We need a miniature slide switch for circuit boards: one circuit in, switched to either of two out. Our customers make toys, torches and small battery instruments, and use it for on/off or to pick a mode. I'm counting on 5 million a year, and it must cost us no more than 4 cents to make, packed.

It has to drop into the boards they already have. That means five holes in one line: three of 0.9 mm at 2.0 mm pitch for the pins, and outside them two of 1.5 mm, 8.2 mm apart, for mounting. Boards are up to 1.6 mm thick, wave soldered and not washed. There is 10 x 5 mm of room on the board, and the body can stand 5.5 mm high. The customer's case starts up to 0.5 mm above the body and is 2 mm thick, and at least 1 mm of knob must stand outside it. Give the user 1.5 mm of travel or more, so the position can be seen.

It carries up to 0.3 A at 6 V, with no more than 100 milliohm pin to pin when new. The two outputs must never be joined, even for a moment, and nothing the user can touch may be live. A fingernail should move it with 1 to 3 N. Let go part-way, it should finish the stroke or go back, not stay between. Children will lean on the knob, so it must take 4 N sideways or straight down. Think ten operations a day for two years, indoors and dry, -20 to 70 °C.

---

**What the holes and the thumb settle**

1. **Load cases.** I size for 5 N on the knob, to leave a margin over 4 N. It acts 3.4 mm above the case: along the travel against a stop, across it, or straight down. Ten operations a day for two years is about 7,300.

2. **The footprint fixes the length.** The mounting legs are 8.2 mm apart. If they are part of the end walls, in 0.4 mm sheet, the case is 8.6 mm long outside and 7.8 mm inside. Everything must work in that length.

3. **The pitch fixes the stroke.** A bridge that joins the middle pin to either neighbour moves by one pitch, so the travel is 2.0 mm.

**The case**

4. **One folded steel frame.** The alternative is a moulded housing. At the 5 mm width limit, 0.6 mm walls would leave 3.8 mm inside, which is enough. But it still needs two solderable legs as extra pieces, and a way to close it. A folded frame gives walls, legs, knob stops and closing tabs in one stamping, and at 4 cents that decides it. It is DC01, soft enough to fold the tabs at assembly, and nickel plated.

5. **Height.** From the top down: 0.4 mm sheet, 0.1 play, 0.6 slider cover, 2.0 slider body, 0.1 play, 0.8 base, 0.4 tab. That is 4.4 mm. The end walls run on to 4.7 mm as stand-offs, so the tabs stay 0.3 mm off the board.

6. **Legs take the side load.** A 5 N push across the travel acts 8.1 mm above the board, so it tips the switch with 40.5 N·mm. The stand-offs bear 2.0 mm from the centreline, so each leg pulls 40.5 / 2.0 / 2 = 10 N. Over 1.2 x 0.4 mm that is 21 MPa.

**Changing over without joining the outputs**

7. **A clip that pinches blades.** The alternative is a bowed leaf under the slider, pressing down on flat contacts. The slider has 0.2 mm of play between frame and base, which would alter the leaf's pressure, and the leaf would rub the slider against the frame. A U-shaped clip with a jaw on each face of upright blades keeps its force to itself. The jaws spring open by only about 0.06 mm a side.

8. **Blade and clip lengths.** The blades are 1.4 mm wide, so the outer two are 2 x 2.0 - 1.4 = 2.6 mm apart. The clip is 2.2 mm long. It therefore breaks 0.4 mm before it makes. I allow scatter to take 0.2 mm of that: 0.03 in the clip's length, 0.05 in how squarely its jaws are folded, 0.02 in the blades' width and 0.05 in the place of each outer blade. A 2.4 mm clip would have nothing left. At rest each finger has at least 0.52 mm on a blade's flat, after 0.075 mm of lag in the pocket.

9. **No step to climb.** A slit divides each jaw into two 1.0 mm fingers. The blades' edges are ramped for 0.2 mm, so their flats are also 1.0 mm apart, and a finger reaches the next flat as it leaves the last. Ramps of 0.25 mm would set the flats 1.1 mm apart and leave a slight step.

10. **Metals.** The clip is 0.1 mm phosphor bronze, for spring. The terminals are 0.3 mm brass. Both are silver plated, and each stroke wipes the silver. Two whole terminals, taken as 4.1 mm of pin section each, add 8.2 / 0.15 x 0.000062 ohm = 3.4 milliohm. The contacts will decide the rest.

**A click from both sides**

11. **A U spring round the slider.** The alternative is a ball and spring on one side. For the same click it must push with the force of both sides, 2.4 N, and that presses the slider on the far wall. At 0.08 friction this costs 0.2 N of a pull home of only about 0.45 N. The U pinches two cams from opposite sides, so its forces cancel.

12. **Cam slopes.** Each side has a crest at mid-stroke, with 23° beside it and 30° further down. A nose presses with about 0.75 N at rest and 1.2 N on the crest. At 1.1 N, where the slope has eased to 23°, greased, the cams and clip need 2 x 1.1 x tan 28° + 0.26 N of clip drag = 1.4 N. A push at the knob's tip also tilts the slider, and with that friction I estimate 1.8 N. Let go, the greased slider is drawn home only where the slope under the noses passes about 11°. A nose's outside radius is 0.75 mm and the crests are rounded to 0.1 mm, so that begins (0.75 + 0.1) x sin 11° = 0.16 mm from mid-stroke. Crests of 0.2 mm would make it 0.18 mm.

13. **Spring strip.** It is hard 301 stainless, 0.15 x 1.9 mm. The stress at the back is 1.2 N x 5.6 mm / (1.9 x 0.15² / 6) = 950 MPa, so ordinary soft strip is out. Even full-hard 301 may yield from about 965 MPa, so a harder temper must be specified before release. A tongue on its back stands in the 0.2 mm gap between base and end wall and holds it lengthwise.

**Knob and base**

14. **Slider in one PA6 moulding.** The knob is 2.0 mm square and stands 4.0 mm above the frame, with a 0.5 mm deep groove for the nail. At its root, 5 N x 3.9 mm / (2³ / 6) = 15 MPa; moist PA6 yields at about 40 MPa at room temperature, and above 20 MPa at 70 °C. The cover plate under the slot leaves 0.25 mm of it open at one end. To close that, cover and travel would need 8.0 mm, and there is 7.8. No finger enters it and boards are not washed, but dust can reach the idle blade, so the life test must include dust.

15. **Base moulded round the terminals.** Punched laminate with staked terminals has a cheaper plate, but staking is a further operation and leaves a path for flux. PPS-GF40 bears the soldering and closes round the shanks.

16. **Tabs.** A sideways push tilts the slider, which presses the base with about 19.5 / 2.8 = 7 N near one edge. Two tabs, centred 6.15 mm apart, share it. With the knob at a stop, 1.0 mm off centre, the nearer one takes 7 x 4.08 / 6.15 = 4.6 N: 4.6 N x 0.8 mm / (1.45 x 0.4² / 6) = 95 MPa, about two thirds of the 140 MPa at which the softest DC01 yields.

**Making 5 million**

- Frame: progressive die, then nickel. It asks for one thickness, 0.2 mm inside radii and round reliefs where folds meet.
- Terminals: stamped at the switch's own 2.0 mm pitch, ramps coined, then silver plated.
- Clip: stamped from spring-temper strip, jaws closed over a mandrel, then plated.
- Detent spring: stamped from hard strip and closed over a mandrel. It asks for inside radii of four thicknesses, 0.6 mm.
- Slider: injection moulded, opening along the knob. Pocket and cams open downwards, so there is no side core. One cover corner is cut off for the gate.
- Base: injection moulded with the three terminals as inserts.
- Bought in: strip, resin, slideway grease that stays soft at -20 °C, and contact lubricant.

**Closing it up**

1. Mould the base round the terminals.
2. Spread the spring and push it onto the slider's body.
3. Drop the clip into its pocket, jaws outward, and lubricate it.
4. Hold the frame open side up, tabs straight, and grease the slideway and cams.
5. Lower the slider in, knob through the slot.
6. Fit the base: blades into the jaws, side tongues into the wall notches, spring tongue past the base's end.
7. Turn the four tabs under the base.
8. Test force, continuity in both positions and isolation from the frame.

**Against the brief**

- Footprint: met. Pins at 2.0 mm, legs at 8.2 mm. Across corners the pins are at most 0.76 mm in 0.9 mm holes, the legs 1.27 mm in 1.5 mm, below the small fillets at their roots. On a 1.6 mm board pins stand 1.0 mm through and legs 0.8 mm.
- Room: met, 8.6 x 4.4 mm in 10 x 5 mm, and 4.7 mm high under 5.5 mm.
- Knob outside the case: met, 1.4 mm with the slider pressed down on the base, where 1 mm is asked. Travel: met, 2.0 mm for at least 1.5 mm.
- 0.3 A at 6 V, 100 milliohm: to be tested. Contact force is an estimated 0.85 N a blade, which is modest.
- Outputs never joined: to be tested on production parts. The 0.4 mm break is nominal, and the scatter I allow leaves 0.2 mm of it.
- Nothing live to touch: to be tested on each switch. The least gap is 0.42 mm, clip to detent spring, with the pocket's wall between.
- 1 to 3 N: to be tested. I estimate 1.8 N greased, but 4.3 N if it runs dry, and then it is not drawn home either.
- No half-way rest: missed. Within about 0.16 mm either side of mid-stroke the greased knob can stay put, with the circuit open or barely touching. The spring's noses already have the strip's least radius, and crests with no rounding at all would take only another 0.02 mm off each side, and wear sooner.
- 4 N on the knob: met, at 5 N. The sums above cover a sideways push; straight down, the base passes on 5 N to four tabs, less than the 7 N on two. The soldered pins take some of the load too.
- Two years' use, -20 to 70 °C: to be tested. Include dust, and watch the detent spring for set, the cams' crests for wear, and the grease.
- Wave soldering: not shown. The PPS base bears it, but PA6 melts at about 220 °C, and the slider is under spring load in a frame whose legs bring heat in. Solder samples, then check cams, click and the wetting of the nickelled legs.
- 4 cents: not costed. Pieces, plating, assembly and packing must be priced before tools are ordered. The one-piece frame, the slider mould without side cores, and a frame, slider and base that each fit either way round serve it. Moulding round inserts works against it.
- Closing the tabs loads the base hardest, an estimated 130 MPa. Check first samples for cracks.

To the buyer: even with crests this sharp, a knob let go near mid-stroke can stay there. Can you accept that?

design.py (build123d, millimetres) builds the pieces and their assembly, and ends with product, the parts list, where each made piece names the folder of its shop programs. Its other words: bodies: what moves as one, the first standing still; joins: how the copies of a body hold; joints: a tree, each at 0 in the pose drawn; holds_by: the pair that keeps a setting, or hand, or load; flexible: thin and springy; stops: copies that meet at the end of a range; order: each copy with the way it comes from, and how far; show: about six seconds of the product at work; stands: false if it is held, hung or bolted down; mounted: what a wall, door or bench holds; set: formed after fitting; bends: pressed aside as the other moves; part_of: the larger machine; yearly: how many are made in a year; spec: the ratings, loads, sizes and flows of such a product.

FILE: design.py
"""Miniature slide switch, one pole, two positions, for a circuit board: 0.3 A at 6 V.

Each piece is built upright: x along the travel, y across it, z along the knob.
"""
from math import cos, radians, sin, tan

from build123d import *


# The type's board footprint: three 0.9 holes at 2.0 pitch and two 1.5 holes 8.2 apart, in one line
PITCH = 2.0
LEG_SPAN = 8.2
STROKE = PITCH
PLAY = 0.1  # a side, round the slider
FIT = 0.15  # in all, where a moulding takes or passes a metal piece
CORNER_R = 0.2

# Frame; its origin is on the top face, and all depths run down from there
SHEET = 0.4
BEND_R = 0.2
FOLD = BEND_R + SHEET
LENGTH = LEG_SPAN + SHEET
WIDTH = 4.4
HEIGHT = 4.7  # to the stand-offs
INNER_L = LENGTH - 2 * SHEET
INNER_W = WIDTH - 2 * SHEET
SEAM = 0.1
WALL_L = INNER_L - 2 * SEAM
RELIEF = 0.2
RELIEF_R = 0.15
NOTCH_L = 4.7
NOTCH_DEPTH = 3.2
TAB_FLAT = 0.4  # turned in under the base
LEG_W = 1.2
LEG_L = 2.4
LEG_TAPER = 1.2
LEG_TIP = 0.4

# Base; its origin is on the inner face
BASE_T = 0.8
BASE_GAP = 0.2  # at each end, for the detent spring's tongue
BASE_L = INNER_L - 2 * BASE_GAP
BASE_W = INNER_W - PLAY  # between the tabs
BASE_R = 0.3
LEAD_IN = 0.15  # chamfer by which base and slider enter the frame and clear its folds
TONGUE_L = NOTCH_L - PLAY
TONGUE_R = 0.1
TAB_DEPTH = NOTCH_DEPTH + BASE_T + SHEET

# Terminal; its origin is on the base's inner face
PIN_T = 0.3
PIN_W = 0.5
PIN_L = 4.1
PIN_POINT = 0.1
BLADE_W = 1.4
BLADE_H = 1.0
RAMP_L = 0.2  # coined lead-in for the clip on the blade's sides and top
RAMP_H = 0.07
SHANK_W = 0.7
SHANK_L = 1.9
SHANK_TAPER = 0.3
LUG_W = 1.2  # keys the shank into the base
LUG_L = 0.3

# Slider; its origin is on top of the cover, which runs under the slot
KNOB = 2.0
KNOB_PROUD = 4.0
KNOB_R = 0.15
DRAFT = 0.5
GROOVE_W = 1.2
GROOVE_DEPTH = 0.6
GROOVE_R = 0.25
BEVEL_W = 0.2
BEVEL_H = 0.3
RIDGE_R = 0.15
COVER_DEPTH = SHEET + PLAY
COVER_L = INNER_L - STROKE - 2 * FIT
COVER_W = INNER_W - 2 * PLAY
COVER_T = 0.6
GATE_CORNER = 0.8  # cut off the cover as room for the gate's stub
BODY_H = NOTCH_DEPTH - PLAY - COVER_DEPTH - COVER_T
POCKET_W = 1.0
CHANNEL_W = PIN_T + 2 * PLAY
CHANNEL_H = BLADE_H + FIT
SLOT_L = KNOB + STROKE
SLOT_W = KNOB + 2 * PLAY

# Detent cams on the slider's body, alike at both ends: a crest at mid-stroke and a ramp down to each stop
CREST_X = 1.8
CREST_R = 0.1  # sharp, to narrow the band where the knob can stay put
CAM_TOP = (0.3, 23)  # run and slope beside the crest, where the spring is strongest
CAM_FOOT = (0.55, 30)  # run and slope from there on
CAM_BLEND = 3.5
WAIST_W = 1.65
WAIST_L = 0.35
BELLY_W = 2.3  # thickens the pocket's walls between the waists
FOOT_X = CAM_TOP[0] + CAM_FOOT[0]
KNEE_Y = WAIST_W / 2 + CAM_FOOT[0] * tan(radians(CAM_FOOT[1]))
CREST_Y = KNEE_Y + CAM_TOP[0] * tan(radians(CAM_TOP[1]))

# Detent spring: a U of strip whose two noses pinch the cams; its origin is on the base's inner face
SPRING_T = 0.15
SPRING_H = BODY_H - PLAY
SPRING_R = 4 * SPRING_T
SPRING_FREE = 8  # degrees further shut when free: 0.75 N a nose at rest, 1.2 N on the crest
ARM_LEAN = 3
NOSE_ANGLE = 36
NOSE_FLANK = 0.35
NOSE_LIP = 0.2
ANCHOR_W = 1.2  # the tongue between base and end wall
ANCHOR_H = 0.6
BACK_X = SPRING_T / 2 - INNER_L / 2
NOSE_Y = KNEE_Y - (STROKE / 2 - CAM_TOP[0]) * tan(radians(CAM_FOOT[1])) + (SPRING_R + SPRING_T) / cos(radians(CAM_FOOT[1]))

# Contact clip; its origin is on top of its back
CLIP_T = 0.1
CLIP_R = 2 * CLIP_T
FINGER_W = PITCH - BLADE_W + 2 * RAMP_L  # spans from one blade's flat to the next, so it has no step to climb
SLIT_W = 0.2  # parts each jaw into a finger for each blade
SLIT_DEPTH = 0.6
CLIP_L = 2 * FINGER_W + SLIT_W  # shorter than the gap between the outer blades, so it breaks before it makes
JAW_L = 1.15
JAW_LEAN = 8
JAW_FREE = 3  # degrees further shut when free: about 0.85 N on a blade, its two faces together
LIP_L = 0.25
LIP_FLARE = 35
CLIP_MID_R = CLIP_R + CLIP_T / 2
CLIP_BACK = PIN_T + CLIP_T + 2 * (JAW_L * sin(radians(JAW_LEAN)) + CLIP_MID_R * (1 - 2 * cos(radians(JAW_LEAN))))
CLIP_DEPTH = COVER_DEPTH + COVER_T + PLAY / 2


def symmetric(half):
    """A whole outline from the corners (x, y, radius) of its right half."""
    return half + [(-x, y, r) for x, y, r in reversed(half) if x]


def profile(corners):
    """A sketch through the corners (x, y, radius)."""
    with BuildSketch() as sketch:
        Polygon(*[(x, y) for x, y, _ in corners], align=None)
        for x, y, radius in corners:
            if radius:
                fillet(sketch.vertices().sort_by_distance((x, y, 0))[0], radius)
    return sketch.sketch


def long_wall(depth):
    """Half of a long wall below its fold: corner relief, seam, tab and the base's notch."""
    end = WALL_L / 2
    return [(end - RELIEF, -FOLD - RELIEF, RELIEF_R), (end, -FOLD - RELIEF, 0), (end, -depth, 0),
            (NOTCH_L / 2, -depth, 0), (NOTCH_L / 2, -NOTCH_DEPTH, 0)]


def end_wall():
    """Half of an end wall below its fold: corner relief, stand-off and tapered leg."""
    tip = HEIGHT + LEG_L
    return [(WIDTH / 2 - FOLD, -FOLD - RELIEF, RELIEF_R), (WIDTH / 2, -FOLD - RELIEF, RELIEF_R),
            (WIDTH / 2, -HEIGHT, CORNER_R), (LEG_W / 2, -HEIGHT, RELIEF_R),
            (LEG_W / 2, LEG_TAPER - tip, 0), (LEG_TIP / 2, -tip, 0)]


def make_frame(open_depth=None):
    """The folded case; with open_depth, its four tabs still stand straight, that deep."""
    with BuildPart() as sides:
        with BuildSketch(Plane.YZ):
            RectangleRounded(WIDTH, 2 * HEIGHT if open_depth else TAB_DEPTH, FOLD, align=(Align.CENTER, Align.MAX))
            offset(amount=-SHEET, mode=Mode.SUBTRACT)
            with Locations((0, -TAB_DEPTH)):  # between the tabs' tips
                Rectangle(WIDTH - 2 * (FOLD + TAB_FLAT), 2 * FOLD, mode=Mode.SUBTRACT)
        extrude(amount=LENGTH / 2, both=True)
        with BuildSketch(Plane.XZ):
            add(profile(symmetric([(WALL_L / 2 - RELIEF, 0, 0)] + long_wall(open_depth or TAB_DEPTH))))
        extrude(amount=WIDTH, both=True, mode=Mode.INTERSECT)
    with BuildPart() as frame:
        with BuildSketch(Plane.XZ):
            RectangleRounded(LENGTH, 2 * HEIGHT, FOLD, align=(Align.CENTER, Align.MAX))
            offset(amount=-SHEET, mode=Mode.SUBTRACT)
        extrude(amount=WIDTH / 2, both=True)
        with BuildSketch(Plane.YZ):
            add(profile(symmetric([(WIDTH / 2 - FOLD, 0, 0)] + end_wall())))
        extrude(amount=LENGTH, both=True, mode=Mode.INTERSECT)
        add(sides.part)
        with BuildSketch():  # the slot's ends stop the knob
            RectangleRounded(SLOT_L, SLOT_W, CORNER_R)
        extrude(amount=-SHEET, mode=Mode.SUBTRACT)
    return frame.part


def terminal_outline():
    """Half of a terminal: blade, lug, shank and pointed pin."""
    lug_top, lug_bottom = (LUG_L - BASE_T) / 2, -(LUG_L + BASE_T) / 2
    return [(BLADE_W / 2, BLADE_H, CORNER_R), (BLADE_W / 2, 0, 0), (SHANK_W / 2, 0, 0),
            (SHANK_W / 2, lug_top, 0), (LUG_W / 2, lug_top, 0), (LUG_W / 2, lug_bottom, 0), (SHANK_W / 2, lug_bottom, 0),
            (SHANK_W / 2, -SHANK_L, 0), (PIN_W / 2, -SHANK_L - SHANK_TAPER, 0),
            (PIN_W / 2, 2 * PIN_POINT - PIN_L, 0), (PIN_W / 2 - PIN_POINT, -PIN_L, 0)]


def make_terminal():
    with BuildPart() as terminal:
        with BuildSketch(Plane.XZ):
            add(profile(symmetric(terminal_outline())))
        extrude(amount=PIN_T / 2, both=True)
        with BuildSketch():  # ramps on the blade's sides
            Rectangle(BLADE_W, PIN_T)
            half = [(BLADE_W / 2 - RAMP_L, PIN_T / 2, 0), (BLADE_W / 2, PIN_T / 2 - RAMP_H, 0)]
            add(profile(symmetric(half + [(x, -y, r) for x, y, r in reversed(half)])), mode=Mode.SUBTRACT)
        extrude(amount=BLADE_H, mode=Mode.SUBTRACT)
        with BuildSketch(Plane.YZ):  # and on its top
            Polygon((PIN_T / 2, BLADE_H - RAMP_L), (PIN_T / 2, BLADE_H), (PIN_T / 2 - RAMP_H, BLADE_H), align=None)
            mirror(about=Plane.YZ)
        extrude(amount=BLADE_W, both=True, mode=Mode.SUBTRACT)
    return terminal.part


def terminal_row():
    terminal = make_terminal()
    return [Pos(i * PITCH, 0, 0) * terminal for i in (-1, 0, 1)]


def make_base():
    terminals = terminal_row()
    with BuildPart() as base:
        with BuildSketch():
            RectangleRounded(BASE_L, BASE_W, BASE_R)
        extrude(amount=-BASE_T)
        chamfer(base.edges().group_by(Axis.Z)[-1], LEAD_IN)
        fillet(base.edges().group_by(Axis.Z)[0], BEND_R)  # the tabs fold round this edge
        with BuildSketch():  # seats in the long walls' notches
            RectangleRounded(TONGUE_L, WIDTH, TONGUE_R)
        extrude(amount=-BASE_T)
        add(terminals, mode=Mode.SUBTRACT)
    return base.part


def cam_outline():
    """The slider's body, seen along the knob."""
    quarter = [(0, BELLY_W / 2, CORNER_R), (CREST_X - FOOT_X - WAIST_L, WAIST_W / 2, 0), (CREST_X - FOOT_X, WAIST_W / 2, 0),
               (CREST_X - CAM_TOP[0], KNEE_Y, CAM_BLEND), (CREST_X, CREST_Y, CREST_R),
               (CREST_X + CAM_TOP[0], KNEE_Y, CAM_BLEND), (CREST_X + FOOT_X, WAIST_W / 2, 0)]
    return symmetric([(x, -y, r) for x, y, r in quarter] + quarter[::-1])


def make_slider():
    tip = COVER_DEPTH + KNOB_PROUD
    underside = Plane.XY.offset(-COVER_T - BODY_H)
    with BuildPart() as slider:
        Box(COVER_L, COVER_W, COVER_T, align=(Align.CENTER, Align.CENTER, Align.MAX))
        chamfer(slider.edges().filter_by(Axis.Z).sort_by_distance((COVER_L, COVER_W, 0))[0], GATE_CORNER)
        chamfer(slider.edges().group_by(Axis.Z)[-1], LEAD_IN)
        with BuildSketch():  # knob
            Rectangle(KNOB, KNOB)
        extrude(amount=tip, taper=DRAFT)
        fillet(slider.edges(Select.LAST).sort_by(SortBy.LENGTH)[-4:], KNOB_R)
        with BuildSketch(Plane.XZ):  # fingernail groove between two bevelled ridges
            add(profile(symmetric([(0, tip - GROOVE_DEPTH, GROOVE_R), (GROOVE_W / 2, tip, RIDGE_R),
                                   (KNOB / 2 - BEVEL_W, tip, RIDGE_R), (KNOB / 2, tip - BEVEL_H, 0), (KNOB / 2, tip + KNOB, 0)])))
        extrude(amount=KNOB, both=True, mode=Mode.SUBTRACT)
        with BuildSketch(underside):  # body with its cams; the pocket's ends drive the clip by its back and its lips
            add(profile(cam_outline()))
            Rectangle(CLIP_L + FIT, POCKET_W, mode=Mode.SUBTRACT)
        extrude(amount=BODY_H)
        with BuildSketch(underside):  # the blades pass along this channel
            Rectangle(COVER_L, CHANNEL_W)
        extrude(amount=CHANNEL_H, mode=Mode.SUBTRACT)
    return slider.part


def make_contact_clip():
    with BuildPart() as clip:
        with BuildSketch(Plane.YZ):
            with BuildLine():
                back = Line((0, -CLIP_T / 2), (CLIP_BACK / 2, -CLIP_T / 2))
                shoulder = JernArc(back @ 1, back % 1, CLIP_MID_R, -90 - JAW_LEAN)
                jaw = PolarLine(shoulder @ 1, JAW_L, direction=shoulder % 1)
                contact = JernArc(jaw @ 1, jaw % 1, CLIP_MID_R, JAW_LEAN + LIP_FLARE)
                PolarLine(contact @ 1, LIP_L, direction=contact % 1)
            trace(line_width=CLIP_T)
            mirror(about=Plane.YZ)
        extrude(amount=CLIP_L / 2, both=True)
        with BuildSketch(Plane.XZ):
            with Locations((0, -SLIT_DEPTH - BODY_H / 2)):
                SlotOverall(BODY_H, SLIT_W, rotation=90)
        extrude(amount=POCKET_W, both=True, mode=Mode.SUBTRACT)
    return clip.part


def spring_arm():
    """The middle line of half the detent spring, from its lip to the middle of its back."""
    radius, lean = SPRING_R + SPRING_T / 2, radians(ARM_LEAN)
    with BuildLine(mode=Mode.PRIVATE):
        nose = CenterArc((CREST_X, NOSE_Y), radius, NOSE_ANGLE - 90, -2 * NOSE_ANGLE)
        lip = PolarLine(nose @ 0, NOSE_LIP, NOSE_ANGLE)
        flank = PolarLine(nose @ 1, NOSE_FLANK, direction=nose % 1)
        knee = JernArc(flank @ 1, flank % 1, radius, NOSE_ANGLE - ARM_LEAN)
        arm = PolarLine(knee @ 1, ((knee @ 1).X - BACK_X - radius * (1 + sin(lean))) / cos(lean), direction=knee % 1)
        corner = JernArc(arm @ 1, arm % 1, radius, 90 + ARM_LEAN)
        back = Line(corner @ 1, (BACK_X, 0))
    return [lip, nose, flank, knee, arm, corner, back]


def make_detent_spring():
    arm = spring_arm()
    with BuildPart() as spring:
        with BuildSketch():
            trace(arm, line_width=SPRING_T)
            mirror(about=Plane.XZ)
        extrude(amount=SPRING_H)
        with Locations((BACK_X, 0, -ANCHOR_H / 2)):
            Box(SPRING_T, ANCHOR_W, ANCHOR_H)
    return spring.part


LYING = Plane(origin=(0, 0, WIDTH / 2), x_dir=(0, 1, 0), z_dir=(1, 0, 0)).location
SLID = LYING * Pos(STROKE / 2, 0, 0)
ON_BASE = LYING * Pos(0, 0, -NOTCH_DEPTH)

if __name__ == "__main__":
    assembly = Compound(children=[
        LYING * make_frame(),  # Frame-1
        ON_BASE * make_base(),  # Base-1
        *[ON_BASE * terminal for terminal in terminal_row()],  # Terminal
        SLID * Pos(0, 0, -COVER_DEPTH) * make_slider(),  # Slider-1
        SLID * Pos(0, 0, -CLIP_DEPTH) * make_contact_clip(),  # Contact clip-1
        ON_BASE * make_detent_spring(),  # Detent spring-1
    ])

TERMINALS = ["Terminal-1", "Terminal-2", "Terminal-3"]
product = {
    "name": "Slide switch",
    "yearly": 5000000,
    "pieces": {
        "Frame": {"folder": "frame", "material": "steel DC01", "finish": "nickel", "set": True},
        "Base": {"folder": "base", "material": "PPS-GF40", "finish": "#dfa577 plastic"},
        "Terminal": {"folder": "terminal", "material": "brass C260", "finish": "silver"},
        "Slider": {"folder": "slider", "material": "PA6", "finish": "#2c2e38 plastic"},
        "Contact clip": {"folder": "contact_clip", "material": "phosphor bronze", "finish": "silver", "flexible": True},
        "Detent spring": {"folder": "detent_spring", "material": "stainless spring steel 301", "finish": "steel", "flexible": True},
    },
    "bodies": {
        "frame": ["Frame-1", "Base-1", *TERMINALS, "Detent spring-1"],
        "slider": ["Slider-1", "Contact clip-1"],  # the clip floats in its pocket
    },
    # Four tabs are crimped round the base's edges, and press its tongues onto the floors of the notches
    "joins": [["Frame-1", "Base-1", "crimp"], *[["Base-1", t, "overmould"] for t in TERMINALS]],
    "joints": [
        {"name": "slide", "type": "slide", "on": "frame", "moves": "slider", "at": [0, STROKE / 2, WIDTH / 2],
         "axis": [0, 1, 0], "range": [-STROKE, 0], "holds_by": ["Detent spring-1", "Slider-1"]},
    ],
    "stops": [{"joint": "slide", "at": at, "between": ["Slider-1", "Frame-1"]} for at in (-STROKE, 0)],
    # The jaws pinch the common, Terminal-2, and the end blade on the knob's side
    "bends": [["Detent spring-1", "Slider-1"], *[["Contact clip-1", t] for t in TERMINALS]],
    # Slideway and cams are greased, and the clip's jaws get a drop of contact lubricant, before the base goes in
    "order": [
        {"group": "slider", "steps": [
            {"put": ["Slider-1"]},
            {"put": ["Detent spring-1"], "from": [-1, 0, 0], "travel": 3},  # spread on a mandrel and pushed off it
            {"put": ["Contact clip-1"], "from": [-1, 0, 0], "travel": 3},
        ]},
        {"group": "base", "steps": [{"put": TERMINALS}, {"put": ["Base-1"], "from": [-1, 0, 0], "travel": 5}]},
        {"put": ["Frame-1"]},  # open side up, its tabs still straight
        {"put": ["@slider"], "from": [-1, 0, 0], "travel": 12},
        {"put": ["@base"], "from": [-1, 0, 0], "travel": 6},
    ],
    "show": [{"move": {"slide": at}, "seconds": 1.5} for at in (-STROKE, 0, -STROKE, 0)],
    "part_of": "circuit board",
    "stands": False,
    "mounted": ["Frame-1", *TERMINALS],  # legs and pins are soldered into the user's board
    "spec": {
        "size": [KNOB_PROUD + NOTCH_DEPTH + PIN_L, LENGTH, WIDTH],
        "grams": 0.5,
        "volts": 6,
        "celsius": [-20, 70],
        "lubricant": "grease on slideway and cams, contact lubricant on clip and blades",
        "work": [{"drive": "slide", "by": "finger", "out": "slide", "travel": STROKE, "newtons": 2}],
        "loads": [{"on": "Slider-1", "newtons": 5, "way": way, "at": [KNOB_PROUD - GROOVE_DEPTH, STROKE / 2, WIDTH / 2]}
                  for way in ([0, 1, 0], [0, 0, 1], [-1, 0, 0])],  # against the stop, across, and onto the tip
    },
}
